We are the flight-test group of an aeronautics institute, and we show manufacturers what printed structures can do in the air. We need a 3D-printed, jet-powered unmanned flying wing that we can build, fly and repair ourselves. Its outer lines may change from one aircraft to the next.

It takes off and lands on its own wheels, from paved strips and dry salt flats, at -10 to 35 °C. Wet salt gets thrown up. It travels in a van, and two people put it together at the strip with hand tools.

We supply the turbojet: 98 N thrust, 97 mm case diameter, 245 mm long, 1.1 kg, with exhaust near 700 °C. An M3 boss on its case, 103 mm behind the front, takes the thrust. We also supply the forward-looking camera. It has a 24 mm barrel that reaches 98 mm ahead of its flange, and two screw holes 48 mm apart, 14 mm above the barrel's axis.

A lost radio link must cut the fuel, and someone standing beside the aircraft must be able to cut it without opening anything. The controls must survive the failure of any one battery.

| Target | Value |
|---|---|
| Build rate | 2 a year |
| Dry mass | at most 12.1 kg |
| Payload | 0.2 kg |
| Fuel | 3 litres of kerosene |
| Span | at most 3.2 m |
| Longest piece in the van | at most 1.7 m |
| Top speed | at least 220 km/h |
| Lift-off speed | at most 25 m/s |
| Loads | 4 g in flight, 3 g on landing |
| Parts and bought-in work | at most €25,000 each |

**Design reasoning**

Three litres of kerosene weigh 2.4 kg, so the mass limit means 14.5 kg in flight. My first tally of shells, metal and equipment runs above that, so I size the structure for 16.3 kg. That gives 640 N of lift at 4 g. At 3 g on the ground it gives 480 N, which the wheels share as 220 N on the nose and 130 N on each main wheel.

**Standing on the wing tips**

Main legs under the body would spare the wings the landing load. But the belly is where tank and batteries have to go, and the wing tips stand only 0.18 m above the ground. With wheels 250 mm off centre, about 10° of roll would ground a tip. I put each main wheel in a leg below the tip fin, for a track of 2.85 m. Fins and legs also move the neutral point aft, by an estimated 30 mm.

The price is bending. In flight each wing carries about 160 N at roughly half a metre, or 80 N·m. On landing, 130 N acts 1.29 m out along the spar, or 168 N·m, so the landing sizes the spar.

Nearly half the weight rests on the nose wheel, so the elevons could hardly rotate the aircraft. It therefore stands 10° nose-high and lifts off as it stands. With 1.15 m² of planform, 160 N at 19 m/s needs a lift coefficient of 0.63.

A round tube spar would have to fit a wing that thins from 39 mm at the joint to 16 mm at the tip. A plate can follow that taper. The main spar is 3 mm 7075-T6, 35 mm deep at the joint and swept 35°. Bought carbon strips, 12 x 4 mm, stiffen its upper and lower edges, which costs less than spars cut from carbon plate. At the outer bolt hole 171 N·m on 494 mm³ gives 350 MPa, against a yield near 500, even if this spar works alone.

Two cranked joiners of 4 mm 6061-T6 cross the body. The front one sees about 190 MPa at its inner bolt, again working alone. Their middles are raised to pass over the tank. A 2.5 mm root rib at each pair of bends takes the twist into the body's side wall.

**Shells without moulds**

Moulded composite skins would be light, but moulds for two aircraft a year, with lines that change, would eat the budget. I print the shells in PA12 powder. The printer's room is 340 x 340 x 380 mm, so the body becomes six sections plus nose and covers, and each wing three sections and a tip. Long sections lie diagonally. Body skins are 1.2 mm and wing skins 1.0 mm, over spanwise cells with 1.0 mm webs. The cells are open at the ends so that the powder comes out. Bonded slots and sockets have 0.15 mm a side, and on each side three pegs, in one round hole and two slots, line up each bonded cross seam of the body, as no two prints shrink alike.

**A 700 °C jet in a nylon body**

The engine sits high, above the tank. Letting the jet out at that height would add 98 N x 0.066 m = 6.5 N·m nose-down, compared with an outlet 66 mm lower. So an S-shaped duct drops the jet and flattens it from 80 mm square to 130 x 37 mm. A printed nickel-alloy duct would be neater, but cost decides for four 0.5 mm sheets of 316 stainless, cut, bent and welded. The duct wears a 6 mm quilt and stands on four ceramic stand-offs. A steel sleeve encloses the turbine end, and 3 mm felt lines the exhaust cover.

The engine is held by a 1.2 mm stainless band on two printed rails. A screw through the band into the engine's boss takes the thrust.

The fins are about 12 mm thick, which leaves no sensible room for a 10 mm rudder servo and its mount. I steer in yaw with a vane in the jet, ±11°, and help pitch with a swivelling nozzle, ±15°. Without thrust, the vane does nothing. The receiver must then brake one wing by turning its two elevons opposite ways; the yaw this gives, and the roll and pitch it costs, have to be worked out and flown.

At 15° the jet pushes sideways on the nozzle with 98 x sin 15° = 25 N. Even at the lip, 56 mm behind the pivot, that is 1.4 N·m; the servo sustains 1.65 N·m through its 22 mm arm and the 28 mm lever. At 11° the vane sees 19 N, which even at its trailing edge, 50 mm behind the shaft, is under 1 N·m; it has 4.5.

Hot, the duct grows 296 mm x 17.5e-6 x 680 K = 3.5 mm at the pivot while the pushrod stays cool. That turns the nozzle up to 7° down, so its lever is welded on with the cold nozzle 5° up.

**Elevons and nose leg**

Each wing has two elevons on one 3 mm stainless rod in nine plastic bushes. Nylon shrinks about 0.1 mm per metre and kelvin more than steel. Over 722 mm and 30 K that is 2.2 mm, and the rod has 3.5 mm of room. Thin 0.9 N·m servos sit on flush hatches in the lower skin. A 25 mm arm and a 34 mm horn give 1.2 N·m at stall and 0.8 sustained. I estimate full throw up to 42 m/s, but only about 12° at top speed.

The nose leg is a 14 mm turned strut with a sprung piston and 20 mm of travel. The spring's rate is 11.4 N/mm: 69 N as fitted and 297 N at the bump washer, so 220 N uses 13 mm. The wheel stands 19 mm beside the leg, which leans 21° on the ground, so its static load twists the leg with 73 N x 19 mm x sin 21° = 0.5 N·m, and a 3 g landing with 1.5. The steering servo sustains 1.3 and stalls at 2; whether that turns the tyre at a standstill is to be tested.

**Fuel, current and stopping**

The tank lies in the belly ahead of the dry balance point, at 957 mm behind the nose datum. Full fuel moves the balance to about 933 mm. With the neutral point estimated at 1,000 mm, the margin is 7 to 12 % of the mean chord.

Two 7.4 V packs feed the controls, each through its own ideal diode, so either may fail. A separate 11.1 V pack runs engine and pump. A lost link stops the pump and shuts a solenoid valve; a hand valve in the left flank does it from outside. Wing leads run in a passage behind the main spar to one 12-pole plug a side. Hose is 6 mm before the pump and 4 mm after it. Slack beside and behind the equipment tray lets it draw out with its leads on.

**Building and reaching it**

Tank and joiners go in first and the body is bonded round them. The tank therefore stays for good, and must pass a leak test before that. As it lies under the engine, the test must be repeated after hard landings and any leak sealed from inside through the neck, with a sealer yet to be tested on PA12 in kerosene. The bare spars are bolted to the joiners and the wing sections bonded on in place, so the holes line up whenever the wing goes back. At the strip each wing takes a plug, four M5 bolts and two small covers; two people need only hex keys. Engine, duct and packs come out through hatches.

**Check against the brief**

- Dry mass: missed. I estimate 13.8 kg before wiring, glue and paint. Aluminium plate and bonded sections cost the difference. I know no cheap way to shed at least 1.7 kg, so may it weigh 15 kg dry, with 1.2 kg of that for wiring, glue and paint? In flight that makes 17.4 kg, and the main spar's 350 MPa become 374.
- Payload: met; the nose holds the 0.2 kg camera by its own flange.
- Fuel: about 3.3 litres by calculation; to be tested by filling.
- Span: met, about 2.9 m of 3.2 over the legs.
- Longest piece: met, about 1.47 m of 1.7, a wing with its tip.
- Top speed: to be tested. It needs a drag area under 98 N / 2,290 Pa = 0.043 m², and smaller still as thrust falls with speed; both have to be worked out.
- Lift-off: 19 m/s by calculation, 19.6 at 17.4 kg, against 25; to be tested.
- 4 g and 3 g: to be tested. The main spar and the front joiner hold on paper at 16.3 kg, which leaves only 0.1 kg for wiring, glue and paint. The bonds, the nose leg, the printed legs at the wing tips and the spar's slot in the body's end rib need a proof load, set by the weighed mass. If the main wheels alone took the 3 g, 240 N each would mean about 640 MPa in the spar and 350 in the joiner, both past yield. Both must be thicker, unless a landing sum shows the nose wheel sharing the load.
- Cold and heat: met for the hinge rods at -10 °C. The packs in that cold, and the nylon near the engine at 35 °C, are still to be tested.
- Wet salt: missed at the wheels. Strut, collar, axle block and hubs are bare 7075 and need anodising; the bearings are only shielded and must become sealed stainless ones. The nose axle and its nut are plain steel and must be stainless too; the leg's spring and the brakes need rust protection.
- Salt flats: the tip legs clear the ground by 11 mm; taxi runs must show whether that is enough.
- Battery failure and fuel cut-off: missed in yaw, which is lost with the engine's pack; otherwise provided for; to be tested on the ground.
- Build rate: 2 a year isn't shown. Nothing needs a mould or press tool, but the hours of printing, welding and bonding have to be added up.
- Cost: not costed. Printed shells, sheet-metal duct and plate spars serve it, but parts and bought-in work must be priced against €25,000 before release.

The heat needs a static engine run with thermocouples at the stand-offs and the engine's rails, and a look at the duct stay's knees afterwards. The nose spring works hard at full travel and should be replaced after many hard landings, along with the piston's two plastic bushes, which are too narrow to let it out.

The model that follows has neither the braking elevons, the tank's sealer nor the wheels' salt protection yet. All three hold up its release, the sealer even before the body is bonded. The mass waits for your answer.

design.py (build123d, millimetres) builds the pieces and their assembly, and ends with product, the parts list, where each made piece names the folder of its shop programs. Its other words: bodies: what moves as one, the first standing still; joins: how the copies of a body hold; joints: a tree, each at 0 in the pose drawn; stops: copies that meet at the end of a range; loops: pins that close a linkage; rolls: how it runs on the floor; springs: their two ends; cables: drawn only; order: each copy with the way it comes from, and how far; show: about six seconds of the product at work; along: threaded on before the wire is fixed; yearly: how many are made in a year; spec: the ratings, loads, sizes and flows of such a product; drives: what moves each axis; tools: tool points with their payload. Part 1 of 4:

FILE: design.py
import math
from functools import cache

from build123d import *


# Jet-powered flying wing. Sizes are in the aircraft's own axes: x toward the left wing tip, y aft from the nose, z up from the root chord.
PITCH = 10  # nose-high stance on the wheels
STANCE = Pos(0, -222, 349) * Rot(-PITCH, 0, 0)

# ---- Outer lines
# Streamwise sections: x, y of the leading and trailing edge, z of the leading edge, z of the upper and of the lower side at 25, 64 and 100 % of the chord
BODY = [(0, 14, 1170, -21, 60, 61, 10, -76, -82, -44),
        (25, 28, 1170, -21, 58, 60, 10, -72, -80, -43),
        (50, 68, 1170, -21, 55, 57, 9, -66, -75, -39),
        (75, 136, 1170, -20, 51, 52, 7, -60, -67, -32),
        (100, 232, 1170, -18, 46, 46, 3, -54, -58, -23),
        (130, 340, 1171, -15, 41, 39, -1, -48, -46, -12),
        (175, 452, 1175, -12, 35, 32, -3, -39, -33, -6),
        (250, 584, 1184, -7, 28, 23, -2, -27, -19, -4),
        (320, 684, 1192, -3, 24, 19, -1, -20, -12, -3),
        (370, 736, 1198, 0, 22, 17, -1, -17, -10, -3)]
ROOT, TIP = BODY[-1], (1260, 1425, 1590, 91, 104, 109, 111, 88, 98, 109)
# Bodies along y: y, half-width, z of the widest line, z of the crown, z of the keel
HUMP = [(320, 86, 0, 50, -4), (400, 98, 0, 94, -4), (470, 103, 0, 113, -4), (560, 107, 0, 134, -4), (640, 110, 0, 149, -4), (770, 117, 0, 163, -4),
        (880, 122, 0, 173, -4), (980, 124, 0, 174, -4), (1070, 124, -2, 164, -6), (1166, 123, -6, 148, -9), (1176, 123, -6, 146, -9)]
TAIL = [(1166, 123, -6, 148, -44), (1210, 123, -9, 133, -38), (1255, 122, -12, 105, -32), (1294, 121, -14, 70, -26)]
BUMP = [(165, 9, 20, 34, 14), (205, 18, 24, 52, 18), (262, 29, 30, 68, 24), (320, 35, 34, 76, 28), (400, 38, 35, 78, 29), (480, 36, 35, 72, 29), (560, 24, 35, 55, 29)]
BLISTER = [(645, 50, -40, -30, -74), (695, 80, -36, -26, -96), (755, 94, -32, -22, -105), (825, 96, -30, -20, -99), (895, 88, -28, -18, -85), (960, 70, -24, -14, -64), (1000, 50, -22, -12, -48)]
CHIN_SCOOP = [(1018, 31, -40, -36, -72), (1062, 32, -38, -34, -70), (1110, 30, -34, -30, -63), (1158, 24, -26, -22, -41)]
BACK_SCOOP = [(1048, 21, 152, 178, 148), (1088, 20, 148, 172, 144), (1126, 16, 142, 162, 138), (1158, 11, 136, 146, 132)]
RIDGE, RIDGE_X = [(284, 3, 57, 59, 53), (302, 6, 59, 68, 53), (350, 6.5, 61, 71, 55), (400, 6, 62, 71, 56), (440, 3, 60, 63, 56)], 28  # along the left of the bump
ROUND, LENS = (0.62, 0.95, 0.62), (0.5, 0.85, 0.4)  # fullness of a quarter section
HOOD = [(0, 153), (78, 80), (87, 20)]  # half of the intake's gable: ridge, shoulder, foot
HOOD_LIP, HOOD_PEAK_Y, HOOD_RAKE = 3, 526, 27
INTAKE_WALL = 1.6  # walls and floor shut the equipment bay off from the intake, back to the hatch seam
# Tip sections: leading edge x, y, z, trailing edge x, y, z, roll, half thickness
FIN = [(1260, 1425, 91, 1260, 1590, 110, 0, 8), (1305, 1460, 99, 1305, 1608, 118, 11, 7.5), (1340, 1486, 110, 1342, 1622, 130, 32, 7), (1360, 1502, 132, 1364, 1631, 153, 58, 7),
       (1373, 1513, 163, 1377, 1638, 188, 76, 6.5), (1380, 1522, 212, 1383, 1641, 238, 86, 6), (1380, 1527, 284, 1382, 1644, 309, 93, 6), (1372, 1529, 357, 1373, 1643, 382, 97, 6),
       (1361, 1526, 430, 1361, 1638, 455, 100, 5.5), (1349, 1522, 488, 1351, 1631, 512, 102, 5.5)]
CAP = [FIN[-1], (1347, 1524, 498, 1350, 1630, 516, 102, 5), (1346, 1533, 509, 1349, 1630, 520, 102, 4), (1345, 1552, 518, 1348, 1629, 524, 102, 2)]
FIN_SPLIT = 4  # row at which the blade is bonded to the tip
LEG = [(1318, 1480, 103, 1318, 1596, 118, 8, 3), (1347, 1493, 105, 1352, 1628, 124, -20, 6), (1371, 1506, 88, 1382, 1649, 105, -46, 7), (1396, 1520, 55, 1406, 1660, 68, -62, 7),
       (1415, 1528, 13, 1424, 1666, 20, -71, 7.5), (1427, 1532, -25, 1434, 1670, -18, -75, 7.5), (1442, 1539, -82, 1449, 1673, -76, -76, 7.5)]
FOOT_CLEAR, HEEL = 11, (30, 14)  # the foot above the ground; length and rise of its cut-away heel
LEG_FAIRING = [(3.3, 0.26, 0.36, -1), (3.7, 0.2, 0.52, 3), (4.3, 0.17, 0.6, 5), (5, 0.16, 0.62, 5.5)]  # inboard, above the wheel's pod: row, from and to on the chord, height
LEG_BEAD, POD_HOLE = (1.6, 3.5, 0.28, 2), (-22, 28, -10, 4)  # above it: from and to row, place on the chord, width; aft of and above the axle, floor, diameter

SKIN, WING_SKIN, WEB, CELL_WEB, RIM = 1.2, 1.0, 1.2, 1.0, 6  # walls
GAP, BOND = 0.3, 0.15  # round a cover, in a bonded joint
NOSE_Y, HATCH_Y, SPLIT_Y, TAIL_Y = 318, 640, 910, TAIL[0][0]  # cross seams; the middle two run on round the belly
SIDE_X, RIB_X, BULKHEAD_Y, BULKHEAD_T, SPIGOT = 127, (185, 253), 338, 2, 7  # side wall of the bay, ribs, front bulkhead
SEAM_PEG, PEG_TRAVEL = (6, 7), 2  # diameter, length; a peg's travel in its slot
SEAM_PEGS = {HATCH_Y: [(136, 30), (136, -34), (242, 0)], SPLIT_Y: [(136, 22), (136, -28), (345, 4)]}  # x and z at each cross seam
HATCH_EDGE = [(HATCH_Y, 95), (810, 95), (880, 87), (1000, 62), (TAIL_Y, 56)]  # y, z of the hatches' lower seam
BELLY_HATCH = (50, 375, 600)  # half-width, from, to
VENTS, HATCH_HOLE = [(30, 525, 590, 4), (30, 418, 462, 2)], (18, 392, 4)  # in the belly hatch: x, from, to, width; x, y, diameter
BELLY_SLOT, HATCH_VENT, COVER_PROUD = (170, 688, 35, 1.5), (1138, 96, 4), 0.8  # x, y, length, width; y, z and diameter in the duct hatch; the bolt covers above the skin
PAD, BOSS_D, BOSS_DEEP, HEAD_SUNK = 3, 10, 11, 1.4  # a cover's pad and the boss under it
TRAY = (60, 190, 10, 2.4)  # half-width, length, z, thickness
TRAY_BEAMS = (400, 500)
CRADLE = (42, 395, 540, -60)  # pack cradle on the belly hatch: half-width, from, to, z
SWITCH_AT, SWITCH_WELL = (12, 576, -62), 22  # the radio's switch on the left, the engine's on the right
FUSE, FUSE_Y, FUSE_PITCH = (22, 13, 24), 548, 26  # holders behind the packs
GEAR_SHELF = (385, -4, 2)  # takes the nose leg's moment to the side walls: to, z, thickness

# ---- Spars and joiners
SWEEP, SPAR_AT, REAR_SPAR_Y, SPAR_T, JOINER_T = 35, 0.22, 992, 3, 4  # thicknesses
SPAR_END_X, REAR_SPAR_END_X, BEND_X, BEND_R = 1305, 590, 133, 16
# tab length, its bolts' distances from the joint, their z, half depth of the tab's end, lower and upper edge of the joiner on the centreline
TABS = {"main": (95, (25, 78), 4, 11, -6, 38), "rear": (75, (22, 60), 4, 8, -6, 32)}
BOOM, BOOM_U = (12, 4, 50), (4, 1076)  # carbon strips on the main spar: width, thickness, length of each scarfed end; from and to along the spar
WING_NUT = (6.9, 3.8, 10, 2.2, 7.1)  # threaded bush of a wing bolt: shank's diameter and length, flange's, hole in the joiner
EDGE_STRIP = (150, 1.2, 6)  # on the joiners, under the leads: length, wall, depth
ROOT_RIB, ROOT_RIB_HOLES = (2.5, 614, 856, -26), ((724, -3, 42), (780, 1, 36))  # thickness, from, to, lower edge at its end; y, z, diameter
HARNESS_Z = -7  # the wing's harness passes under the bolts' axes
TAB_COVER = (4, 70)  # covers over the wing bolts, aft of the spar: room for an ISO 2936 key, or for a straight ball-end driver at under 25 degrees
TIP_PIN = (0.45, 6, 80)  # place on the chord, diameter, length
TIP_TONGUE, TIP_TONGUE_AT, TIP_RIB = (12, 10, 9, 38), 0.355, (0.3, 0.66, 3)  # sizes and place on the chord; the rib behind it: from, to, thickness

# ---- Elevons: distances run along the hinge from its inner end
HINGE_AT, HINGE_X, HINGE_D, ELEVON_THROW = 0.59, 691, 3, 25
ELEVONS = {"inner": (0, 243, 47), "outer": (243, 650, 286)}  # from, to, linkage
HINGE_ROD, HINGE_LUGS = (-22, 700), (243, 450)
ROD_FLOAT, ROD_FLOOR = 3.5, 2.5  # room at the rod's inner end, as the nylon shrinks more than the steel in the cold; the wall behind it
ROD_PULL, PULLER_D, KEEPER = 8, 5, (1.6, 6.8)  # thread by which the rod is drawn out, and the way for its puller; the keeper screw beyond and above its end
WING_CUTS = (-70, 330)  # bonded joints
PUSHROD, HORN, WING_ARM, HORN_T = 62, 34, 25, 3  # centres of the rod; lengths of the horn and of the servo's arm
HINGE_BUSH, LUG_W, LUG_D, END_GAP = (4.5, 5), 6, 7.5, 0.5  # outside and length; the bushes are bonded in line on the waxed rod
SERVO_BAY, BAY_TOPS = (-58, 12, -79, -28), (9, 7.5)  # hatch, about the linkage and the hinge; ceilings of the bays
WING_SERVO = (30, 10, 35, 8)  # length, thickness, height, shaft from the end
WING_SERVO_LUGS = ((-11, -9), (25, -9), (7, -38))
BALL_W, BALL_D, LINK_D, LINK_W, LINK_L, LINK_THREAD = 7, 6.5, 9.5, 4, 20, 9  # M3 ball link
SERVO = (40.4, 20, 10, 26.7, 10.1)  # standard servo: length, width, above and below the ears, shaft from the end
SERVO_EARS, SERVO_ARM, SERVO_ARM_Z = (54.5, 2.5, 49.5, 10), 22, 13.6  # ears: length, thickness, hole pitches; arm: length, underside

# ---- Engine, exhaust and fuel
ENGINE_Y, ENGINE_Z, ENGINE_D, ENGINE_L = 715, 86, 97, 245
STRAP_Y, STRAP_W, STRAP_T, STRAP_GAP, STRAP_HOLES, STRAP_REACH = 838, 56, 1.2, 1, (66, 19), 74
STRAP_PEG = -20  # the screw that locates the engine against its thrust, from the middle of the strap
RAIL_Z = ENGINE_Z - STRAP_GAP / 2 - STRAP_T
NOZZLE_Y, NOZZLE_Z, NOZZLE_THROW = 1280, 20, 15
NOZZLE_SET = 5  # cold, the nozzle stands this far up on its lever; the hot duct grows aft against the cool pushrod and brings it level
DUCT_Y, DUCT_T, MOUTH, SLOT = 978, 0.5, 40, (65, 18.5)  # half of the square mouth; half-width and half-height of the flat end
DUCT_LEAD, FLARE_END, FLARE_R = 20, 1232, 2  # level run behind the mouth; where the walls turn parallel, and their bend
S_BENDS = {1: (30, 150), -1: (15, 250)}  # roof and floor: slope, radius
KNUCKLE_R, KNUCKLE_ANGLE, KNUCKLE_BEND, KNUCKLE_GAP = 22, 28, 1, 0.6  # roof and floor end in an arc about the pivot, so the nozzle's gap is the same at every angle
NOZZLE = (1, 1, 10, 56, 0.5)  # sheet, bend, ahead of and behind the knuckle, side room for the hot duct to grow
NOZZLE_SHOULDER, PIVOT_BOSS, WELD_FLANGE = 4, (7, 5, 0.5), (2.5, 1)  # boss: diameter, length, proud of the wall; width and thickness of a boss's flange
SHIELD = (118, 0.5, 892, 984)  # bore, sheet, from, to
STAY_Y, STAY_T, STAY_W, STAY_FOOT, FRAME_RIM = 1102, 1.5, 14, 10, 4  # a foot's hole lies STAY_FOOT behind its plate
STAND_OFF, MOUNT_Z, MOUNT_X, SADDLE = (12, 15, 6), -24, (66, 86), (-44, -27)  # diameter, height, stud; their seats; edges of the cross webs under them
POST_WEB = (3, -26, (1034, -38), 1102)  # fore and aft of each front seat: thickness, upper edge, y and z under the pitch servo's arm, end
LAGGING, LINING, FOIL, FOIL_GLUE, TAIL_WALL, TAIL_SLOT = 6, 3, 0.4, 0.1, 2.2, (56, 10)
LAGGING_END = NOZZLE_Y - 20  # clear of the nozzle's front lip at full throw
LEVER_T, VANE_T, VANE_SHAFT_D, VANE_PLAY, VANE_HUB_D, VANE_SCREW_ANGLE = 1.5, 1.5, 6, 0.2, 9, 45
VANE_Y, VANE_Z, VANE_THROW, VANE = NOZZLE_Y - 26, NOZZLE_Z, 11, (46, 34, 27, 14)  # blade: chord, height, height at its end, length of the taper
VANE_LEVER_Z, VANE_BOSS, VANE_BOSS_D, VANE_LEVER, NOZZLE_LEVER, NOZZLE_ROD, PITCH_SERVO_Z = 48, 25, 10, 76, 28, 235, -5
TANK, TANK_CLEAR = (100, 650, 950), 9  # half-width, from, to; its distance from the belly skin
TANK_TOP, TANK_T, TANK_LUG = -8, 1.8, (28, 12)
# units in the tank's clips, all beside the engine's cold end: x, y, diameter, length
FUEL_UNITS = {"Bubble trap": (-81, 745, 34, 84), "Fuel pump": (-43, 756, 26, 62), "Fuel filter": (44, 760, 14, 40), "Fuel valve": (76, 762, 14, 36)}
NECK, NECK_Y, TUBE_CIRCLE = (36, 2.5, 10), 706, 22  # bore, wall, height; the stopper's tubes
CLUNK, CLUNK_Y, BAFFLE_HOLE = (14, 20), 865, (-80, 26)  # diameter, length; z and diameter of the way for its hose
PANEL, PANEL_Z, HAND_VALVE_Y, FILLER_Y = (3, 12, 0.75), 71, 755, 688  # thickness of a seat; diameter and pitch of the neck in it
BARB, PUSH_IN, PORT_L, CLIP_W = (4.4, 5.2, 2.6), (9, 4), 8, 8  # for 6 x 4 hose: stem, barb, bore; for 4 mm tube: outside, bore
DRAINS = ((88, 682, 4.5), (106, 511, 6), (14, 353, 3))  # x, y and diameter of the holes in the belly
SUMP_DRAINS = (6, (634, 835, 1085), 5)  # beside the keel, at the lowest point of each bay as the aircraft stands: x, y, diameter
VENT_FLANGE = (11, 2)  # of the fitting that holds the vent hose in the left front drain: diameter, thickness

# ---- Landing gear
TYRE_D, TYRE_W, RIM_D, RIM_W, BED_D = 55, 15, 42, 14, 36
BEARING = (6, 15, 5, 17, 1.2)  # F696-2Z: bore, outside, width, flange diameter and width
SPACER, SEAT_TIGHT, END_FLOAT = (8, 6.1, 4), 0.01, 0.1  # outside, bore, length; interference in the hub; room between its shoulders and the flanges, so that the axle never loads the balls
AXLE_SPACER = (4.1, 3, 4.5)  # adapts a main wheel's bearing to its M4 axle: bore, length outside and inside the bearing
DISH_D, HUB_HOLES = 26, (6, 21.5, 3)  # count, circle, diameter
ARMATURE, BRAKE_GAP = (34, 27, 1, 0.2), 0.2  # outside, bore, thickness, thickness of its three leaves; air gap to the coil
MAIN_WHEEL_X, MAIN_WHEEL_Y, CAMBER = 1427, 1576, 13
POD = (-23, -15, 10, 13)  # along the axle: inner face, inner and outer wall of the well, seat of the axle's head
RAKE, STRUT_AT, STEER, STRUT_TRAVEL = 11, (0, 306, -80), 30, 20
STRUT_D, JOURNAL_D, PISTON_D, RUNNING = 14, 12, 10, 0.04  # running clearance, off the shaft
# heights up the strut from the axle
STRUT_FOOT, SHOULDER_Z, STRUT_TOP, BORE_TOP, PISTON_TOP, COLLAR_Z, COLLAR_H = 30, 216, 278, 165, 90, 45, 9
GUIDE, GUIDE_TOP, SPRING_BORE, PIN = (12, 10), 88, 11.5, (3, 20)  # the piston's two bushes: outside, length; the cross pins: diameter, length
SPRAY_GUARD, GUARD_SCREWS = (183, 200, 1, 14), (30, (187, 194))  # from, to, wall, reach of its lip; the screws' angle left of the front, their heights
BLOCK, BLOCK_BOLTS, BRACKET_T = (34, 20, 50), (11.5, 15), 4
BUSH = (JOURNAL_D, 14, 12, 20, 1)  # bore, outside, length, flange diameter and width
FOOT_BLOCK, LUG_Y, LUG_T, SCISSOR, SCISSOR_W, CHEEK, FORK_PLAY, FORK_DEEP = (16, 14), 15, 6, 26, 8, 3.8, 0.1, 9
SPRING = (2, 10.6, 22, 81)  # wire, outside, coils, free length: 70 N as fitted, 300 N and 3.7 J at the bump washer
BUMP_BORE = 9.5  # the bump washer is stretched over the piston
PIVOT, NOSE_AXLE = (4, 10, 7, 3, 3, 4), (6, 30, 10, 4.5, 5, 9.5)  # shoulder screws: diameter and length of the shoulder, of the head and of the thread

# ---- Equipment
CAMERA_Z, CAMERA_D, CAMERA_Y, CAMERA_EARS = -36, 24, (2, 100), (24, 14)
BOARD, BOARD_HOLES, BOARD_AT, POST_H = (76, 56, 1.6), (34, 24), (0, 485), 5
BOXES = {"Receiver": (-28, 425, 50, 26, 14), "Gyro": (28, 425, 30, 26, 10), "Engine controller": (-20, 375, 62, 42, 18), "Brake controller": (36, 375, 28, 40, 10)}  # x, y, width, length, height
RADIO_PACK, ENGINE_PACK, PACK_Y, STRAPS_Y = (17, 100, 30), (44, 135, 30), 467, (440, 494)
PACK_PAD = 3  # foam between the packs: takes knocks and lets a cell swell

# Turns that lay the long prints diagonally in the printer
NEST = {"Wing root": (-85, 50, -39), "Wing middle": (6, -61, -23), "Wing outer": (-13, -85, -47), "Inner elevon": (-40, -82, 20), "Outer elevon": (72, -83, 9)}


# ================= Helpers
def sin(a): return math.sin(math.radians(a))
def cos(a): return math.cos(math.radians(a))
def tan(a): return math.tan(math.radians(a))
def steps(a, b, n): return [a + (b - a) * k / n for k in range(n + 1)]


def frame(origin, z=(0, 0, 1), x=None):
    return Location(Plane(origin, x_dir=x, z_dir=z))


def point(place, x=0, y=0, z=0):
    return (place * Pos(x, y, z)).position


def other_side(place):
    p = Plane(place)
    return frame(*[(-v.X, v.Y, v.Z) for v in (p.origin, p.z_dir, p.x_dir)])


def both(*places):
    return [*places, *map(other_side, places)]


def block(x0, x1, y0, y1, z0, z1, at=Location()):
    return Solid.make_box(x1 - x0, y1 - y0, z1 - z0, Plane((x0, y0, z0))).moved(at)


def peg(d, z0, z1, at=Location()):
    return Solid.make_cylinder(d / 2, z1 - z0, Plane((0, 0, z0))).moved(at)


def bar(d, a, b):
    return peg(d, 0, (Vector(b) - Vector(a)).length, frame(a, Vector(b) - Vector(a)))


def prism(points, way, at=Location()):
    return Solid.extrude(Face(Wire.make_polygon(points)), way).moved(at)


def solids(shapes):
    return [s for shape in (shapes if isinstance(shapes, list) else [shapes]) if shape is not None for s in shape.solids()]


def less(shape, *tools):
    return Part(solids(Part(solids(shape)).cut(*solids(list(tools)))))


def plus(first, *others):
    return Part(solids(Part(solids(first)).fuse(*solids(list(others)))))


def pierced(shape, rooms, way):
    """The shape less many long rooms that lie side by side along a way."""
    along = frame((0, 0, 0), way)
    return Part(solids(Part(solids(shape)).moved(along.inverse()).cut(Compound(solids(rooms)).moved(along.inverse())).moved(along)))


def within(shape, region):
    return Part(solids([s.intersect(r) for s in solids(shape) for r in solids(region)]))


def fair(rows, t):
    """The row at t on smooth curves through the given rows; t is the first column."""
    def slope(k):
        a, b, c = rows[max(k - 1, 0)], rows[k], rows[min(k + 1, len(rows) - 1)]
        p, q = b[0] - a[0], c[0] - b[0]
        return [((v - u) / p * q + (w - v) / q * p) / (p + q) if p and q else (w - u) / (p + q) for u, v, w in zip(a, b, c)]
    k = max([0] + [i for i in range(len(rows) - 1) if rows[i][0] <= t])
    h = rows[k + 1][0] - rows[k][0]
    f = (t - rows[k][0]) / h
    return [(1 + 2 * f) * (1 - f) ** 2 * a + f * (1 - f) ** 2 * h * p + f * f * (3 - 2 * f) * b + f * f * (f - 1) * h * q for a, b, p, q in zip(rows[k], rows[k + 1], slope(k), slope(k + 1))]


def band(path, t, start=(0, 0), heading=0):
    """Edge view of a bent sheet. path: lengths of flats and (angle, inside radius) of bends, along the middle of the sheet."""
    p, edges = Vector(*start), []
    side = lambda a, s: Vector(-sin(a), cos(a)) * s
    edges.append(Edge.make_line(p + side(heading, t / 2), p + side(heading, -t / 2)))
    for step in path:
        if isinstance(step, tuple):
            r = math.copysign(step[1] + t / 2, step[0])
            centre = p + side(heading, r)
            edges += [Edge.make_three_point_arc(*[centre + side(heading + step[0] * f, s - r) for f in (0, 0.5, 1)]) for s in (t / 2, -t / 2)]
            heading += step[0]
            p = centre + side(heading, -r)
        else:
            q = p + Vector(cos(heading), sin(heading)) * step
            edges += [Edge.make_line(p + side(heading, s), q + side(heading, s)) for s in (t / 2, -t / 2)]
            p = q
    edges.append(Edge.make_line(p + side(heading, t / 2), p + side(heading, -t / 2)))
    return Face(Wire.combine(edges)[0])


# ================= Aerofoils
def foil_terms(p, q, e):
    """One side of an aerofoil as a polynomial in the root of the chord fraction, from its heights at 25, 64 and 100 %."""
    p, q = (p - 0.25 * e) / 0.375, (q - 0.64 * e) / 0.288
    a, b = (0.64 * p - 0.25 * q) / 0.39, (0.75 * q - 0.36 * p) / 0.39
    return 0, a, e, b - 2 * a, 0, a - b


def foil_height(heights, f):
    return sum(c * math.sqrt(max(f, 0)) ** k for k, c in enumerate(foil_terms(*heights)))


def foil(nose, chord, up, upper, lower):
    poles = lambda terms: [sum(math.comb(k, j) / math.comb(5, j) * terms[j] for j in range(k + 1)) for k in range(6)]
    top, bottom = ([nose + chord * f + up * h for f, h in zip(poles((0, 0, 1, 0, 0, 0)), poles(foil_terms(*side)))] for side in (upper, lower))
    return Wire([Edge.make_bezier(*top), Edge.make_line(top[-1], bottom[-1]), Edge.make_bezier(*bottom[::-1])])


def hollow(top, bottom):
    """The section of a room between two rows of points."""
    even = list(range(len(top)))
    return Wire([Edge.make_spline(top, parameters=even), Edge.make_line(top[-1], bottom[-1]), Edge.make_spline(bottom[::-1], parameters=even), Edge.make_line(bottom[0], top[0])])


def row_at(x):
    """The streamwise section at x, in the body or the wing."""
    wing = lambda x: [a + (b - a) * (x - ROOT[0]) / (TIP[0] - ROOT[0]) for a, b in zip(ROOT, TIP)]
    return wing(abs(x)) if abs(x) > ROOT[0] else fair([(-BODY[1][0], *BODY[1][1:]), *BODY, wing(ROOT[0] + 1)], abs(x))


def row_sides(r):
    return [z - r[3] for z in r[4:7]], [z - r[3] for z in r[7:10]]


def row_foil(x, r):
    return foil(Vector(x, r[1], r[3]), Vector(0, r[2] - r[1], 0), Vector(0, 0, 1), *row_sides(r))


def skin_z(x, y, side):
    """Height of the upper (1) or lower (-1) skin; side 0 is midway between them."""
    r = row_at(x)
    top, bottom = (r[3] + foil_height(h, (y - r[1]) / (r[2] - r[1])) for h in row_sides(r))
    return (top + bottom + side * (top - bottom)) / 2


def skin_normal(x, y, side):
    z = skin_z(x, y, side)
    return (Vector((z - skin_z(x + 0.1, y, side)) / 0.1, (z - skin_z(x, y + 0.1, side)) / 0.1, 1) * side).normalized()


def on_chord(x, f, side=0):
    r = row_at(x)
    y = r[1] + f * (r[2] - r[1])
    return Vector(x, y, skin_z(x, y, side))


@cache
def lifting_body(wall=0, span=435, end=None):
    """The blended centre body, or with a wall the room in it."""
    xs = list(range(0, span + 1, 15))
    sections = []
    for x in [-x for x in xs[:0:-1]] + xs:
        r = row_at(x)
        if not wall:
            sections.append(row_foil(x, r))
            continue
        first = (2 + wall) * math.hypot(1, (r[1] - row_at(abs(x) - 0.1)[1]) / 0.1)
        ys = [r[1] + t * t for t in steps(math.sqrt(first), math.sqrt((end or r[2] - 35) - r[1]), 9)]
        sections.append(hollow(*[[Vector(x, y, skin_z(x, y, s) - wall / skin_normal(abs(x), y, s).Z) for y in ys] for s in (1, -1)]))
    return Solid.make_loft(sections)


def quarter(w, mid, top, full):
    return [(0, top), (full[0] * w, top), (full[1] * w, mid + full[2] * (top - mid)), (w, mid)]


def pod(rows, wall=0, start=None, end=None, lower=ROUND):
    """A smooth body along y through rows, or with a wall the room in it."""
    sections = []
    for y in steps(rows[0][0] - 8, rows[-1][0] + 8, 3 * len(rows)):
        r, ahead = fair(rows, y), fair(rows, y + 1)
        w, top, keel = (r[k] - s * wall * math.hypot(1, ahead[k] - r[k]) for k, s in ((1, 1), (3, 1), (4, -1)))
        edges = []
        for z, full, way in ((max(top, r[2] + 1), ROUND, 1), (min(keel, r[2] - 1), lower, -1)):
            q = [Vector(u * way, y, v) for u, v in quarter(w, r[2], z, full)]
            half = [(1 - t) ** 3 * q[0] + 3 * t * (1 - t) ** 2 * q[1] + 3 * t * t * (1 - t) * q[2] + t ** 3 * q[3] for t in steps(0, 1, 4)]
            edges.append(Edge.make_spline([Vector(-p.X, y, p.Z) for p in half[:0:-1]] + half, parameters=list(range(9))))
        sections.append(Wire(edges))
    return within(Solid.make_loft(sections), between(start or rows[0][0], end or rows[-1][0]))


def on_pod(rows, y, z, lower=None):
    """The point on the left side of a body at y and z, and the normal there, pointing out."""
    def at(y, t):
        r = fair(rows, y)
        q = [Vector(u, y, v) for u, v in quarter(r[1], r[2], r[4] if lower else r[3], lower or ROUND)]
        return (1 - t) ** 3 * q[0] + 3 * t * (1 - t) ** 2 * q[1] + 3 * t * t * (1 - t) * q[2] + t ** 3 * q[3]
    t = min(steps(0, 1, 200), key=lambda t: abs(at(y, t).Z - z))
    normal = (at(y, t + 0.01) - at(y, t - 0.01)).cross(at(y + 1, t) - at(y - 1, t)).normalized()
    return at(y, t), normal * (-1 if lower else 1)


def on_skin(x, y, side):
    return Vector(x, y, skin_z(x, y, side)), skin_normal(x, y, side)


def tip_section(rows, k):
    """Nose, chord, upward direction and half thickness at row k, which may lie between rows."""
    runs = [0]
    for a, b in zip(rows, rows[1:]):
        runs.append(runs[-1] + math.dist(a[:3], b[:3]))
    i = min(int(k), len(rows) - 2)
    r = fair([(s, *row) for s, row in zip(runs, rows)], runs[i] + (k - i) * (runs[i + 1] - runs[i]))[1:]
    nose, chord, up = Vector(*r[:3]), Vector(*r[3:6]) - Vector(*r[:3]), Vector(-sin(r[6]), 0, cos(r[6]))
    return nose, chord, (up - chord * (up.dot(chord) / chord.dot(chord))).normalized(), r[7]


def on_tip(rows, k, f, out=0):
    nose, chord, up, _ = tip_section(rows, k)
    return nose + chord * f + up * out


def blade(rows, a, b, wall=0, reach=(0.05, 0.76)):
    """The part of a fin or leg from row a to row b, or with a wall the room in it."""
    sections = []
    for k in steps(a, b, max(round((b - a) * 3), 3)):
        nose, chord, up, t = tip_section(rows, k)
        side = (t, 0.68 * t, 0.7)
        if wall:
            fs = [v * v for v in steps(math.sqrt(reach[0]), math.sqrt(reach[1]), 6)]
            sections.append(hollow(*[[nose + chord * f + up * (s * (foil_height(side, f) - wall)) for f in fs] for s in (1, -1)]))
        else:
            sections.append(foil(nose, chord, up, side, [-h for h in side]))
    return Solid.make_loft(sections)


def gable(inset, y0, y1):
    """The intake hood's section, drawn along y."""
    (_, ridge), (x1, z1), (x2, z2) = HOOD
    half = [(x2 - inset, z2), (x1 - inset, z1 - 0.45 * inset)]
    outline = Face(Wire.make_polygon([(x, y0, z) for x, z in [*half, (0, ridge - 1.37 * inset), *[(-x, z) for x, z in half[::-1]]]]))
    outline = outline.fillet_2d(10 - inset, [v for v in outline.vertices() if v.Z > z1 + 1])
    outline = outline.fillet_2d(30 - inset, [v for v in outline.vertices() if z2 + 1 < v.Z < z1 + 1])
    return Solid.extrude(outline, (0, y1 - y0, 0))


LEFT = block(0.05, ROOT[0] - 0.05, 0, 1400, -200, 300)


def between(y0, y1):
    return block(-500, 500, y0, y1, -200, 300)


@cache
def body_outside():
    """The left half of the centre body as one solid."""
    mouth = block(-200, 200, -400, 60, 0, 150, Pos(0, HOOD_PEAK_Y, HOOD[0][1]) * Rot(HOOD_RAKE, 0, 0))
    top = less(plus(pod(HUMP), gable(0, NOSE_Y + 4, HATCH_Y - 1)), gable(HOOD_LIP, NOSE_Y - 20, HATCH_Y + 5))
    top = less(top, within(mouth, between(0, HOOD_PEAK_Y + 20)))
    whole = plus(plus(lifting_body(), pod(BUMP), pod(BLISTER, lower=LENS), pod(CHIN_SCOOP)), top)
    return less(within(whole, LEFT), block(-10, TAIL[0][1] + 2.5, TAIL_Y, 1300, -100, 200))


@cache
def body_room():
    """The room inside it; cheeks beside the intake, bump, blister and scoop open into it."""
    cheeks = less(pod(HUMP, SKIN, 430, TAIL_Y - 14), gable(HOOD_LIP - INTAKE_WALL, NOSE_Y, HATCH_Y))
    room = plus(lifting_body(SKIN), pod(BUMP, SKIN, 215, 520), pod(BLISTER, SKIN, 650, 990, LENS), pod(CHIN_SCOOP, 1.6, CHIN_SCOOP[0][0] - 1, 1125))
    return within(plus(room, cheeks), block(-1, ROOT[0] - 1.6, 0, 1400, -200, 300))


# ================= Where things sit (left side first, then right)
X, Y, Z = Vector(1, 0, 0), Vector(0, 1, 0), Vector(0, 0, 1)
FLIP = Rot(180, 0, 0)
FLOOR = STANCE.inverse()

# Spars: x along the spar from the wing joint, y aft
SPARS = {"main": Pos(ROOT[0], on_chord(ROOT[0], SPAR_AT).Y, 0) * Rot(0, 0, SWEEP), "rear": Pos(ROOT[0], REAR_SPAR_Y, 0) * Rot(0, 0, SWEEP)}
OUTBOARD = Vector(cos(SWEEP), sin(SWEEP), 0)
SPANWISE = (OUTBOARD + Z * ((on_chord(TIP[0], SPAR_AT).Z - on_chord(ROOT[0], SPAR_AT).Z) * cos(SWEEP) / (TIP[0] - ROOT[0]))).normalized()
JOINER_V = -(SPAR_T + JOINER_T) / 2
JOINER_Y = {k: s.position.Y - (ROOT[0] - BEND_X) * tan(SWEEP) + JOINER_V / cos(SWEEP) for k, s in SPARS.items()}
JOINER_END, JOINER_WAIST = 12, 140  # from the wing joint to the joiner's end, and to the dip in its upper edge
WING_BOLTS = [SPARS[k] * Pos(-u, SPAR_T / 2, t[2]) * Rot(-90, 0, 0) for k, t in TABS.items() for u in t[1]]
WING_PLUG = SPARS["main"] * Pos(0, 15, 3) * Rot(0, 90, 0)
HARNESS_WAY = (Vector(SIDE_X, ROOT_RIB_HOLES[0][0], HARNESS_Z), point(SPARS["main"], -30, 15, HARNESS_Z))
PIN_PLACE = frame(on_chord(TIP[0], TIP_PIN[0]) - SPANWISE * (TIP_PIN[2] / 2), SPANWISE)
TONGUE_PLACE = frame(on_chord(TIP[0], TIP_TONGUE_AT) + SPANWISE * 8, -SPANWISE, Z.cross(SPANWISE))

# Elevon hinge: x along it, y aft
HINGE_WAY = (on_chord(TIP[0], HINGE_AT) - on_chord(HINGE_X, HINGE_AT)).normalized()
HINGE = frame(on_chord(HINGE_X, HINGE_AT), HINGE_WAY.cross(Z.cross(HINGE_WAY)), HINGE_WAY)
SERVO_AHEAD = math.sqrt(PUSHROD ** 2 - (HORN - WING_ARM) ** 2)
NOTCH = LUG_W / 2 + END_GAP
# The hinge's bushes: the piece that holds each, the face that it enters by, and which way that face looks along the hinge
BUSH_SEATS = [("wing middle", ELEVONS["inner"][0], 1), ("wing middle", HINGE_LUGS[0] + LUG_W / 2, 1), ("wing outer", HINGE_LUGS[1] + LUG_W / 2, 1), ("wing outer", ELEVONS["outer"][1], -1),
              ("inner elevon", ELEVONS["inner"][0] + END_GAP, -1), ("inner elevon", HINGE_LUGS[0] - NOTCH, 1),
              ("outer elevon", HINGE_LUGS[0] + NOTCH, -1), ("outer elevon", HINGE_LUGS[1] - NOTCH, 1), ("outer elevon", ELEVONS["outer"][1] - END_GAP, 1)]
HINGE_BUSHES = [HINGE * Pos(s, 0, 0) * Rot(0, 90 * out, 0) for _, s, out in BUSH_SEATS]


def station(s):
    """On the hinge at a linkage, tilted so that the servo ahead of it lies midway between the skins."""
    p = point(HINGE, s - 25, -PUSHROD)
    return HINGE * Pos(s, 0, 0) * Rot(-math.degrees(math.atan2(skin_z(p.X, p.Y, 0) - p.Z, PUSHROD)), 0, 0)


def underside(place, x, y):
    """z of the wing's lower skin in a station's axes."""
    z = 0
    for _ in range(4):
        p = point(place, x, y, z)
        z += skin_z(p.X, p.Y, -1) - p.Z
    return z


STATIONS = {k: station(e[2]) for k, e in ELEVONS.items()}
WING_ARM_Z = 2.5
WING_SERVOS = {k: s * frame((-BALL_W / 2 - HORN_T - WING_ARM_Z, -SERVO_AHEAD, 0), X, Y) for k, s in STATIONS.items()}
LUG_SCREWS = {k: [s * Pos(x, 1, z) * Rot(-90, 0, 0) for x, z in WING_SERVO_LUGS] for k, s in WING_SERVOS.items()}
HATCH_SCREWS = {k: [s * Pos(x, y, underside(s, x, y) + 1.9) * FLIP for x in (SERVO_BAY[0] + 4, SERVO_BAY[1] - 4) for y in (SERVO_BAY[2] + (5 if x < 0 else 8), SERVO_BAY[3] - 4)] for k, s in STATIONS.items()}

# Landing gear: z up the strut from the axle, y aft
UP_STRUT = Vector(0, sin(RAKE), cos(RAKE))
STRUT = frame(Vector(STRUT_AT) - UP_STRUT * (((STANCE * Pos(STRUT_AT)).position.Z - TYRE_D / 2) / cos(RAKE + PITCH)), UP_STRUT, X)
BLOCK_Z = SHOULDER_Z + BUSH[4]
TILLER_Z = BLOCK_Z + BLOCK[2] + BUSH[4] + 0.2
TILLER_PIN_Z = STRUT_TOP - 5.5
GUARD_SEATS = [Pos(0, 0, z) * Rot(0, 0, GUARD_SCREWS[0]) * Rot(90, 0, 0) * Pos(0, 0, STRUT_D / 2) for z in GUARD_SCREWS[1]]
GEAR_BOLTS = [STRUT * Pos(s * BLOCK_BOLTS[0], -BLOCK[1] / 2, BLOCK_Z + BLOCK[2] / 2 + t * BLOCK_BOLTS[1]) * Rot(90, 0, 0) for s in (1, -1) for t in (1, -1)]
LUG_X = FOOT_BLOCK[0] / 2
KNEE = (LUG_Y + math.sqrt(SCISSOR ** 2 - (COLLAR_Z / 2) ** 2), COLLAR_Z / 2)
WHEEL_STACK, FORK_X = RIM_W / 2 + AXLE_SPACER[1], (LUG_T + FORK_PLAY) / 2
NOSE_WHEEL = STRUT * frame((-LUG_X - SPACER[2] - RIM_W / 2, 0, 0), -X, Y)
MAIN_Z = (TYRE_D - TYRE_W) / 2 * cos(CAMBER) + TYRE_W / 2
MAIN_WHEEL = FLOOR * frame((MAIN_WHEEL_X, STANCE.position.Y + (MAIN_WHEEL_Y + (MAIN_Z - STANCE.position.Z) * sin(PITCH)) / cos(PITCH), MAIN_Z), (cos(CAMBER), 0, sin(CAMBER)), Y)
MAIN_WHEELS = both(MAIN_WHEEL)
WHEELS = [*MAIN_WHEELS, NOSE_WHEEL]

# Engine and nozzle
ENGINE = frame((0, ENGINE_Y, ENGINE_Z), Y, X)
ENGINE_BOLTS = both(*[Pos(STRAP_HOLES[0], STRAP_Y + s * STRAP_HOLES[1], RAIL_Z) for s in (1, -1)])
NOZZLE_AT, VANE_AT = Pos(0, NOZZLE_Y, NOZZLE_Z), Pos(0, VANE_Y, VANE_Z)
PIVOT_X = SLOT[0] + DUCT_T + PIVOT_BOSS[2]
NOZZLE_X = PIVOT_X + NOZZLE[4]
LEVER_X, NOZZLE_PIVOT = NOZZLE_X + NOZZLE[0], frame((PIVOT_X, NOZZLE_Y, NOZZLE_Z), X, Y)
VANE_SCREW = Rot(0, 0, -VANE_SCREW_ANGLE) * Rot(-90, 0, 0)
MOUNTS = both(*[Pos(x, y + STAY_FOOT, MOUNT_Z) for x, y in zip(MOUNT_X, (SHIELD[3], STAY_Y))])
TANK_SCREWS = both(*[frame((TANK_LUG[0], JOINER_Y[k] + s * JOINER_T / 2, TANK_LUG[1]), Y * s, X) for k, s in (("main", -1), ("rear", 1))])
STOPPER = Pos(0, NECK_Y, TANK_TOP + NECK[2])
TUBES = {name: Rot(0, 0, a) * Pos(TUBE_CIRCLE / 2, 0, 0) for name, a in (("fill", 30), ("feed", 150), ("vent", 270))}
SUMP = [Vector(0, y, fair(BLISTER, y)[4] + TANK_CLEAR + TANK_T + CLUNK[0] / 2 + 0.9) for y in (CLUNK_Y, CLUNK_Y + CLUNK[1])]
CLUNK_PLACE = frame(SUMP[0], SUMP[0] - SUMP[1], X)
HAND_VALVE, FILLER = (frame(p + out * 0.5, out, Y - out * out.Y) for p, out in (on_pod(HUMP, y, PANEL_Z) for y in (HAND_VALVE_Y, FILLER_Y)))
FUEL_PLACES = {k: frame((x, y, TANK_TOP + 3 + d / 2), Y, X) for k, (x, y, d, _) in FUEL_UNITS.items()}

# Standard servos: steering, nozzle pitch, yaw vane
BALL_UP = SERVO_ARM_Z + HORN_T + BALL_W / 2
PITCH_X = LEVER_X + LEVER_T + BALL_W / 2
STEER_SERVO_Z = STRUT_TOP + BALL_W / 2 - BALL_UP
SERVOS = [STRUT * Pos(-PUSHROD, 0, STEER_SERVO_Z) * Rot(0, 0, 180),
          frame((PITCH_X + BALL_UP, NOZZLE_Y - math.sqrt(NOZZLE_ROD ** 2 - (NOZZLE_Z - NOZZLE_LEVER - PITCH_SERVO_Z + SERVO_ARM) ** 2), PITCH_SERVO_Z), -X, Y),
          frame((-SERVO_ARM - VANE_LEVER, VANE_Y - NOZZLE_ROD, VANE_LEVER_Z + LEVER_T + BALL_W / 2 - BALL_UP), Z, Y)]
SERVO_OUTPUTS = [s * Rot(0, 0, a) for s, a in zip(SERVOS, (90, 90, -90))]
SERVO_MID = SERVO[4] - SERVO[0] / 2
EAR_HOLES = [(SERVO_MID + a * SERVO_EARS[2] / 2, b * SERVO_EARS[3] / 2) for a in (1, -1) for b in (1, -1)]
WING_OUTPUTS = both(*[s * Rot(0, 0, -90) for s in WING_SERVOS.values()])

# Linkages: the ball on the servo's arm, the ball on the horn (z toward the screw's head), the horn's thickness
LINK_NAMES = ["left inner elevon", "left outer elevon", "right inner elevon", "right outer elevon", "steering", "nozzle pitch", "yaw vane"]
ARM_BALLS = [o * Pos(WING_ARM, 0, WING_ARM_Z + HORN_T + BALL_W / 2) for o in WING_OUTPUTS] + [o * Pos(SERVO_ARM, 0, BALL_UP) for o in SERVO_OUTPUTS]
HORN_BALLS = both(*[s * frame((0, 0, -HORN), -X, Y) for s in STATIONS.values()]) + [
    STRUT * Pos(0, -SERVO_ARM, STRUT_TOP + BALL_W / 2), frame((PITCH_X, NOZZLE_Y, NOZZLE_Z - NOZZLE_LEVER), X, Y), Pos(-VANE_LEVER, VANE_Y, VANE_LEVER_Z + LEVER_T + BALL_W / 2)]
HORN_GRIP = [HORN_T] * 5 + [LEVER_T] * 2
LINK_ENDS = [frame(p.position, Plane(p).z_dir, q.position - p.position) for a, b in zip(ARM_BALLS, HORN_BALLS) for p, q in ((a, b), (b, a))]
RODS = [e * Pos(LINK_L - LINK_THREAD, 0, 0) * Rot(0, 90, 0) for e in LINK_ENDS[::2]]


def cover_screw(surface, toward):
    """A cover screw's place on the outer skin, x pointing across the seam to the piece that holds it."""
    p, normal = surface
    return frame(p, normal, toward - normal * toward.dot(normal))


def hatch_z(y):
    return fair(HATCH_EDGE, y)[1]


def tab_cover_span(k):
    return -TABS[k][1][1] - 30, -4


def tab_cover_screws(k):
    ends = [(point(SPARS[k], u + 8 * s, sum(TAB_COVER) / 2), s) for u, s in zip(tab_cover_span(k), (1, -1))]
    return [cover_screw(on_skin(p.X, p.Y, 1), OUTBOARD * -s) for p, s in ends]


COVER_SCREWS = {"Payload module": [cover_screw(on_skin(x, NOSE_Y - 14, s), Y) for x, s in ((80, 1), (92, -1))],
                "Engine hatch": [cover_screw(on_pod(HUMP, y, hatch_z(y) + 8), -Z) for y in (HATCH_Y + 25, SPLIT_Y - 20)],
                "Duct hatch": [cover_screw(on_pod(HUMP, y, hatch_z(y) + 8), -Z) for y in (SPLIT_Y + 20, TAIL_Y - 28)],
                "Exhaust cover": [cover_screw(on_pod(TAIL, TAIL_Y + 9, 32), -Y), cover_screw(on_pod(TAIL, TAIL_Y + 9, -36, LENS), -Y)],
                "Belly hatch": [cover_screw(on_skin(BELLY_HATCH[0] - 8, y, -1), X) for y in (BELLY_HATCH[1] + 10, BELLY_HATCH[2] - 10)],
                "main": tab_cover_screws("main"), "rear": tab_cover_screws("rear")}
ALL_COVER_SCREWS = [p for places in COVER_SCREWS.values() for p in both(*places)]

# Equipment
TRAY_TOP = TRAY[2] + TRAY[3]
TRAY_SCREWS = both(frame((TRAY[0] + 7, BULKHEAD_Y - 3, TRAY[2] + 8), -Y, X))
BOARD_PLACE = Pos(*BOARD_AT, TRAY_TOP + POST_H)
BOARD_SCREWS = [BOARD_PLACE * Pos(a * BOARD_HOLES[0], b * BOARD_HOLES[1], BOARD[2]) for a in (1, -1) for b in (1, -1)]
CAMERA = frame((0, CAMERA_Y[1], CAMERA_Z), Y, X)
CAMERA_SCREWS = both(frame((CAMERA_EARS[0], CAMERA_Y[1] + 3, CAMERA_Z + CAMERA_EARS[1]), Y, X))
SWITCH, ENGINE_SWITCH = both(Pos(SWITCH_AT) * FLIP)


def fin_frame(k):
    """On the fin's chord at row k: x aft, z toward the top."""
    nose, chord, up, _ = tip_section(FIN, k)
    return frame(nose + chord * 0.34, chord.cross(up), chord)


FIN_FOOT, FIN_TOP = fin_frame(FIN_SPLIT), fin_frame(len(FIN) - 1)
FOOT_TONGUE, CAP_TONGUE = (48, 7.5, 5.2, 18), (44, 5.5, 5.5, -10)  # width, thickness at the root and at the end, length into the blade
CAP_SCREW = FIN_TOP * frame((5, 5.2, CAP_TONGUE[3] / 2), Y, X)
ROD_KEEPER = HINGE * Pos(HINGE_ROD[1] + KEEPER[0], 0, KEEPER[1])
FUSES = [Pos(k * FUSE_PITCH, FUSE_Y, CRADLE[3]) for k in (1, -1, 0)]
DRAIN_PLACES = [frame(p, -outward, Y) for x, y, d in DRAINS for p, outward in [on_skin(x, y, -1)]]


# ================= Centre body
def mirrored(piece):
    with BuildPart() as right:
        add(piece.mirror(Plane.YZ))
    return right.part


def ear(place, reach=16):
    """The boss under a cover screw, on an arm from the seam."""
    return plus(peg(BOSS_D, -BOSS_DEEP, -PAD, place), block(0, reach, -4, 4, 0.5 - BOSS_DEEP, -PAD - 0.4, place))


def insert_hole(place, d=4, deep=5):
    return plus(peg(d, -deep, 0.5, place), peg(d - 0.6, -deep - 4, -1, place))


def pads(name, sides=both):
    return [peg(BOSS_D, -PAD, 2, p) for p in sides(*COVER_SCREWS[name])]


def screw_seats(name, sides=both):
    return [plus(peg(6.4, -HEAD_SUNK, 3, p), peg(3.4, -PAD - 1, 0, p)) for p in sides(*COVER_SCREWS[name])]


def above_hatch_edge(lift=0, y0=HATCH_Y, y1=TAIL_Y + 20):
    edge = Edge.make_spline([Vector(-200, y, hatch_z(min(max(y, HATCH_Y), TAIL_Y)) + lift) for y in steps(HATCH_Y - 20, TAIL_Y + 40, 16)])
    a, b = edge @ 0, edge @ 1
    outline = Wire([edge, *Wire.make_polygon([b, b + Z * 200, a + Z * 200, a], close=False).edges()])
    return within(Solid.extrude(Face(outline), X * 400), between(y0, y1))


def belly_opening(inset=0):
    w, y0, y1 = BELLY_HATCH
    box = block(inset - w, w - inset, y0 + inset, y1 - inset, -120, -55)
    return box.fillet(8 - inset, box.edges().filter_by(Axis.Z))


def tab_opening(k, inset=0):
    u0, u1 = tab_cover_span(k)
    box = block(u0 + inset, u1 - inset, TAB_COVER[0] + inset, TAB_COVER[1] - inset, 11, 60)
    return box.fillet(5 - inset, box.edges().filter_by(Axis.Z)).moved(SPARS[k])


def servo_posts(place, deep, reach=0):
    """Two posts under a standard servo's ears, with the pilots for its screws."""
    ends = [(SERVO[4] + 0.4, SERVO[4] + 9), (SERVO[4] - SERVO[0] - 9, SERVO[4] - SERVO[0] - 0.4)]
    return [less(block(a, b, -SERVO[1] / 2, SERVO[1] / 2 + reach, -deep, 0), *[peg(2.3, -8.5, 1, Pos(x, y, 0)) for x, y in EAR_HOLES]).moved(place) for a, b in ends]

def lightening(x):
    """Holes along a rib at x, clear of the joiners and frames."""
    r, holes = row_at(x), []
    spars = [s.position.Y - (ROOT[0] - x) * tan(SWEEP) for s in SPARS.values()]
    marks = sorted([r[1] + 30, r[2] - 110, *spars, *[y for y in (HATCH_Y, SPLIT_Y) if y > r[1] + 60], *(TRAY_BEAMS if x == SIDE_X else ())])
    for a, b in zip(marks, marks[1:]):
        n = max(round((b - a) / 75), 1)
        for y in (a + (b - a) * (k + 0.5) / n for k in range(n)):
            d = min(0.6 * (skin_z(x, y, 1) - skin_z(x, y, -1)), (b - a) / n - 22)
            if d >= 6 and not (x == SIDE_X and ROOT_RIB[1] - d / 2 < y < ROOT_RIB[2]):
                holes.append(bar(round(d), (x - 3, y, skin_z(x, y, 0)), (x + 3, y, skin_z(x, y, 0))))
    return holes + [bar(d - 4, (x - 3, y, z), (x + 3, y, z)) for y, z, d in ROOT_RIB_HOLES if x == SIDE_X]


@cache
def body_webs():
    # Frames, ribs, joiner sleeves, rails and bosses of the left half
    centre = block(-9, SIDE_X - 4, 0, 1400, -200, 300)
    free = [within(lifting_body(RIM, 195, 1040), centre), pod(BLISTER, RIM, 655, 980, LENS), pod(HUMP, RIM, HATCH_Y - 2, TAIL_Y - 8)]
    rings = [block(-5, 400, y - WEB, y + WEB, -150, 200) for y in (HATCH_Y, SPLIT_Y)]
    rings += [block(-5, 200, NOSE_Y - 1, NOSE_Y + 5, -150, 60), block(-5, WEB, NOSE_Y, CHIN_SCOOP[0][0] - 10, -150, -20), block(-5, WEB, NOSE_Y, HATCH_Y, 20, 90)]
    rings.append(block(-5, HOOD[1][0], HATCH_Y - 5, HATCH_Y - 3, 20, HOOD[1][1] - 10))  # under the end of the intake's floor
    rings.append(block(BELLY_HATCH[0] + GAP, BELLY_HATCH[0] + GAP + 2, *BELLY_HATCH[1:], -150, -30))  # along the belly's opening
    rings.append(within(less(above_hatch_edge(-4, HATCH_Y, TAIL_Y - 10), above_hatch_edge(1, HATCH_Y - 5)), block(20, 140, 0, 1400, 0, 200)))
    ports = [(x, y) for y, xs in ((HATCH_Y, (156, 215, 266)), (SPLIT_Y, (156, 215, 315))) for x in xs]
    frames = less(plus(*rings), *[bar(round(0.5 * (skin_z(x, y, 1) - skin_z(x, y, -1))), (x, y - 3, skin_z(x, y, 0)), (x, y + 3, skin_z(x, y, 0))) for x, y in ports])
    for room in free:
        frames = less(frames, room)
    webs = [less(block(x, x + WEB, 300, 1200, -100, 60), *lightening(x)) for x in (SIDE_X, *RIB_X)]
    for k, spar in SPARS.items():
        inner = (SIDE_X - ROOT[0]) / cos(SWEEP)
        webs += [block(inner - 3.5, 0, JOINER_V - JOINER_T / 2 - BOND - WEB, JOINER_V - JOINER_T / 2 - BOND, -60, 60, spar), block(JOINER_U + 1, -TABS[k][0] - 2, BOND - SPAR_T / 2, BOND + WEB - SPAR_T / 2, -60, 60, spar)]
    slots = [bar(12, *HARNESS_WAY), block(SIDE_X - 9, SIDE_X, HATCH_Y - 3, HATCH_Y + 3, *[skin_z(SIDE_X, HATCH_Y, s) - s * (RIM + 0.5) for s in (-1, 1)])]  # ways of the wing's harness and the root rib
    slots += [block(SIDE_X - 1, SIDE_X + WEB + 1, y - JOINER_T, y + JOINER_T / 2 + GAP, -18, TABS[k][5] + 1) for k, y in JOINER_Y.items()]
    for k, spar in SPARS.items():
        slots += [block(-330, -6, JOINER_V - JOINER_T / 2 - BOND, BOND - SPAR_T / 2, -18, TABS[k][5] + 1, spar), block(-330, -10, JOINER_V - JOINER_T / 2 - 3.6, JOINER_V, TABS[k][2] - WING_NUT[2] / 2 - 0.5, TABS[k][2] + WING_NUT[2] / 2 + 0.5, spar)]
    gear_room = [block(SERVO_MID - 21, SERVO_MID + 21, -40, 40, -SERVO[3] - 0.6, 0, other_side(SERVOS[0])), block(-1, BLOCK[0] / 2 + 1, -40, 20, BLOCK_Z - 1, BLOCK_Z + 9, STRUT)]
    frames, webs = less(frames, *slots, *gear_room), [less(plus(*webs), *slots)]
    # front bulkhead with the tray's window, the nose leg's boss and the tray's beams
    window = within(lifting_body(RIM, 195, 1040), block(-9, TRAY[0] + 1, 300, 400, TRAY[2] - 0.2, 90))
    webs.append(less(block(-5, 200, BULKHEAD_Y, BULKHEAD_Y + BULKHEAD_T, -150, 90), window, bar(40, (62, 300, -25), (62, 400, -25))))
    boss_y = BLOCK[1] / 2 + BRACKET_T
    webs += [block(-5, 19, boss_y, boss_y + 9, BLOCK_Z - 20, BLOCK_Z + BLOCK[2] + 2, STRUT), peg(8, -12, -3, TRAY_SCREWS[0])]
    end, z, t = GEAR_SHELF
    webs += [block(-5, SIDE_X + 0.5, BULKHEAD_Y + 1, end, z, z + t), prism([(17, 326, -90), (17, BELLY_HATCH[1] - 3, -90), (17, BELLY_HATCH[1] - 3, z + 1), (17, BULKHEAD_Y + 1, z + 1), (17, 336, -16)], X * 2)]
    for y in TRAY_BEAMS:  # each ends on a post from skin to skin
        webs += [block(-5, SIDE_X + 0.5, y - 1, y + 1, TRAY[2] - 10, TRAY[2]), block(SIDE_X - RIM, SIDE_X + 0.5, y - 1, y + 1, -100, 60)]
    webs.append(less(block(TRAY[0] - 4, TRAY[0] + 4, TRAY_BEAMS[1] - 4, TRAY_BEAMS[1] + 4, TRAY[2] - 3, TRAY_TOP + 3), block(0, TRAY[0] + GAP, 0, 700, TRAY[2], TRAY_TOP + GAP)))
    # engine rail on three gussets, seat of the wing socket, posts and saddles for the duct's stand-offs
    webs.append(block(STRAP_HOLES[0] - 8, 135, STRAP_Y - 30, STRAP_Y + 30, RAIL_Z - 4, RAIL_Z))
    webs += [prism([(75, y - 1, RAIL_Z - 1), (135, y - 1, RAIL_Z - 1), (135, y - 1, 42), (112, y - 1, 42)], Y * 2) for y in (STRAP_Y - 28, STRAP_Y, STRAP_Y + 28)]
    webs += [peg(12, -11, -1, p) for p in ENGINE_BOLTS[:2]] + [peg(16, 0, 30, WING_PLUG)]
    for p in MOUNTS[:2]:
        webs += [peg(STAND_OFF[0] + 1, -70, 0, p), block(-5, SIDE_X + 0.5, p.position.Y - 1, p.position.Y + 1, *SADDLE)]
    webs += [block(9.5, 23 if k == "Payload module" else 18, -5, 5, -BOSS_DEEP, 4, p) for k, places in COVER_SCREWS.items() for p in places]
    return frames, plus(*webs)


@cache
def body_half():
    """The left half, hollowed and opened for its covers."""
    room = within(body_room(), between(NOSE_Y - 1, 1400))
    for web in body_webs():
        room = less(room, web)
    shell = less(within(body_outside(), between(NOSE_Y, 1400)), room)
    tail_mouth = pod([(TAIL_Y - 45, 121, -4, 155, -50), TAIL[0], TAIL[1]], 5, TAIL_Y - 45, TAIL_Y + 5, LENS)
    for opening in (tail_mouth, above_hatch_edge(), belly_opening(), *map(tab_opening, SPARS)):
        shell = less(shell, opening)
    spigot = within(less(within(lifting_body(SKIN + GAP), between(NOSE_Y - SPIGOT, NOSE_Y + 2)), lifting_body(PAD + 0.2, 435, 1000)), LEFT)
    shell = plus(shell, spigot, *[ear(p, 21 if k == "Payload module" else 16) for k, places in COVER_SCREWS.items() for p in places])
    holes = [insert_hole(p * Pos(0, 0, -PAD)) for places in COVER_SCREWS.values() for p in places]
    holes += [insert_hole(p, 5, 7) for p in ENGINE_BOLTS[:2]] + [insert_hole(p * Pos(0, 0, -BLOCK[1] - BRACKET_T), 5, 7) for p in GEAR_BOLTS[:2]]
    holes += [*[peg(5, -STAND_OFF[2] - 1, 1, p) for p in MOUNTS[:2]], peg(2.3, -11, 1, TRAY_SCREWS[0]), peg(13.2, -1, 40, WING_PLUG), peg(STRUT_D + 8, BLOCK_Z - 40, BLOCK_Z, STRUT)]
    holes += [block(-9, 9, -SPAR_T / 2 - GAP, SPAR_T / 2 + GAP, *[z + s * GAP for z, s in zip(spar_edges(k, 0), (-1, 1))], spar) for k, spar in SPARS.items()]
    holes += [bar(d, (ROOT[0] - 4, p.Y, p.Z), (ROOT[0] + 1, p.Y, p.Z)) for f, d in ((0.12, 16), (0.42, 16), (0.75, 8)) for p in [on_chord(ROOT[0], f)]]
    holes += [peg(drain[2], -5, 5, p) for drain, p in zip(DRAINS, DRAIN_PLACES)]
    holes += [peg(SUMP_DRAINS[2], -120, -60, Pos(SUMP_DRAINS[0], y, 0)) for y in SUMP_DRAINS[1]]
    x, y, length, w = BELLY_SLOT
    holes.append(block(-length / 2, length / 2, -w / 2, w / 2, -SKIN - 0.8, 3, cover_screw(on_skin(x, y, -1), Y)))
    return less(shell, *holes)


def body_section(y0, y1):
    return within(body_half(), between(y0, y1))


def seam_pegs():
    """The middle section's pegs, which line its neighbours up while their frames are bonded to it."""
    d, length = SEAM_PEG
    shape = turned((0, -1), (d / 2, -1), (d / 2, length - 2), (d / 2 - 1, length), (0, length))
    return [shape.moved(frame((x, y, z), Y if y == SPLIT_Y else -Y)) for y, pegs in SEAM_PEGS.items() for x, z in pegs]


def peg_holes(y):
    """A round hole for a seam's first peg; the others stand in slots that point at it, as no two prints shrink alike."""
    (x0, z0), *others = SEAM_PEGS[y]
    width = SEAM_PEG[0] + 2 * BOND
    with BuildPart() as holes:
        with BuildSketch(Plane.XZ.offset(-y)):
            with Locations((x0, z0)):
                Circle(width / 2)
            for x, z in others:
                with Locations((x, z)):
                    SlotCenterToCenter(PEG_TRAVEL, width, rotation=math.degrees(math.atan2(z - z0, x - x0)))
        extrude(amount=SEAM_PEG[1], both=True)
    return holes.part


@cache
def ridge():
    return less(less(pod(RIDGE).moved(Pos(RIDGE_X, 0, 0)), lifting_body().moved(Pos(0, 0, -SKIN / 2))), pod(BUMP, SKIN / 2))


@cache
def body_front():
    return less(body_section(NOSE_Y - 40, HATCH_Y - 0.05), peg_holes(HATCH_Y))


def make_left_body_front():
    with BuildPart() as front:
        add(body_front())
        add(within(ridge(), between(NOSE_Y, HATCH_Y)))
    return front.part


def make_right_body_front(): return mirrored(body_front())


@cache
def body_middle():
    return plus(body_section(HATCH_Y + 0.05, SPLIT_Y - 0.05), *seam_pegs())


def make_left_body_middle():
    # With the flat seats of the hand valve and the filler, which are worked from outside
    with BuildPart() as middle:
        add(body_middle())
        add([peg(PANEL[1] + 10, -PANEL[0], 0, p) for p in (HAND_VALVE, FILLER)])
        add([peg(PANEL[1] + 0.4, -9, 1, p) for p in (HAND_VALVE, FILLER)], mode=Mode.SUBTRACT)
    return middle.part


def make_right_body_middle(): return mirrored(body_middle())


@cache
def body_rear():
    """A web braces the duct's front post, so that the pushrod turns the nozzle and does not sway the duct. It runs low under the tank, and spills drain round its end."""
    (x, y, _), (t, top, dip, end), r = MOUNTS[0].position, POST_WEB, STAND_OFF[0] / 2
    start, above_belly = SPLIT_Y + WEB / 2, lambda v, height: (v, skin_z(x, v, -1) + height)
    with BuildPart() as web:
        with BuildSketch(Plane.YZ.offset(x)):
            Polygon(above_belly(start, -RIM), above_belly(end, -RIM), above_belly(end, 0), dip, (y + r, top), (y - r, top), above_belly(TANK[2], RIM), above_belly(start, RIM), align=None)
        extrude(amount=t / 2, both=True)
        add(peg(2 * r, -70, 0, MOUNTS[0]), mode=Mode.SUBTRACT)
    return plus(body_section(SPLIT_Y + 0.05, 1400), within(web.part, lifting_body().moved(Pos(0, 0, SKIN / 2))))
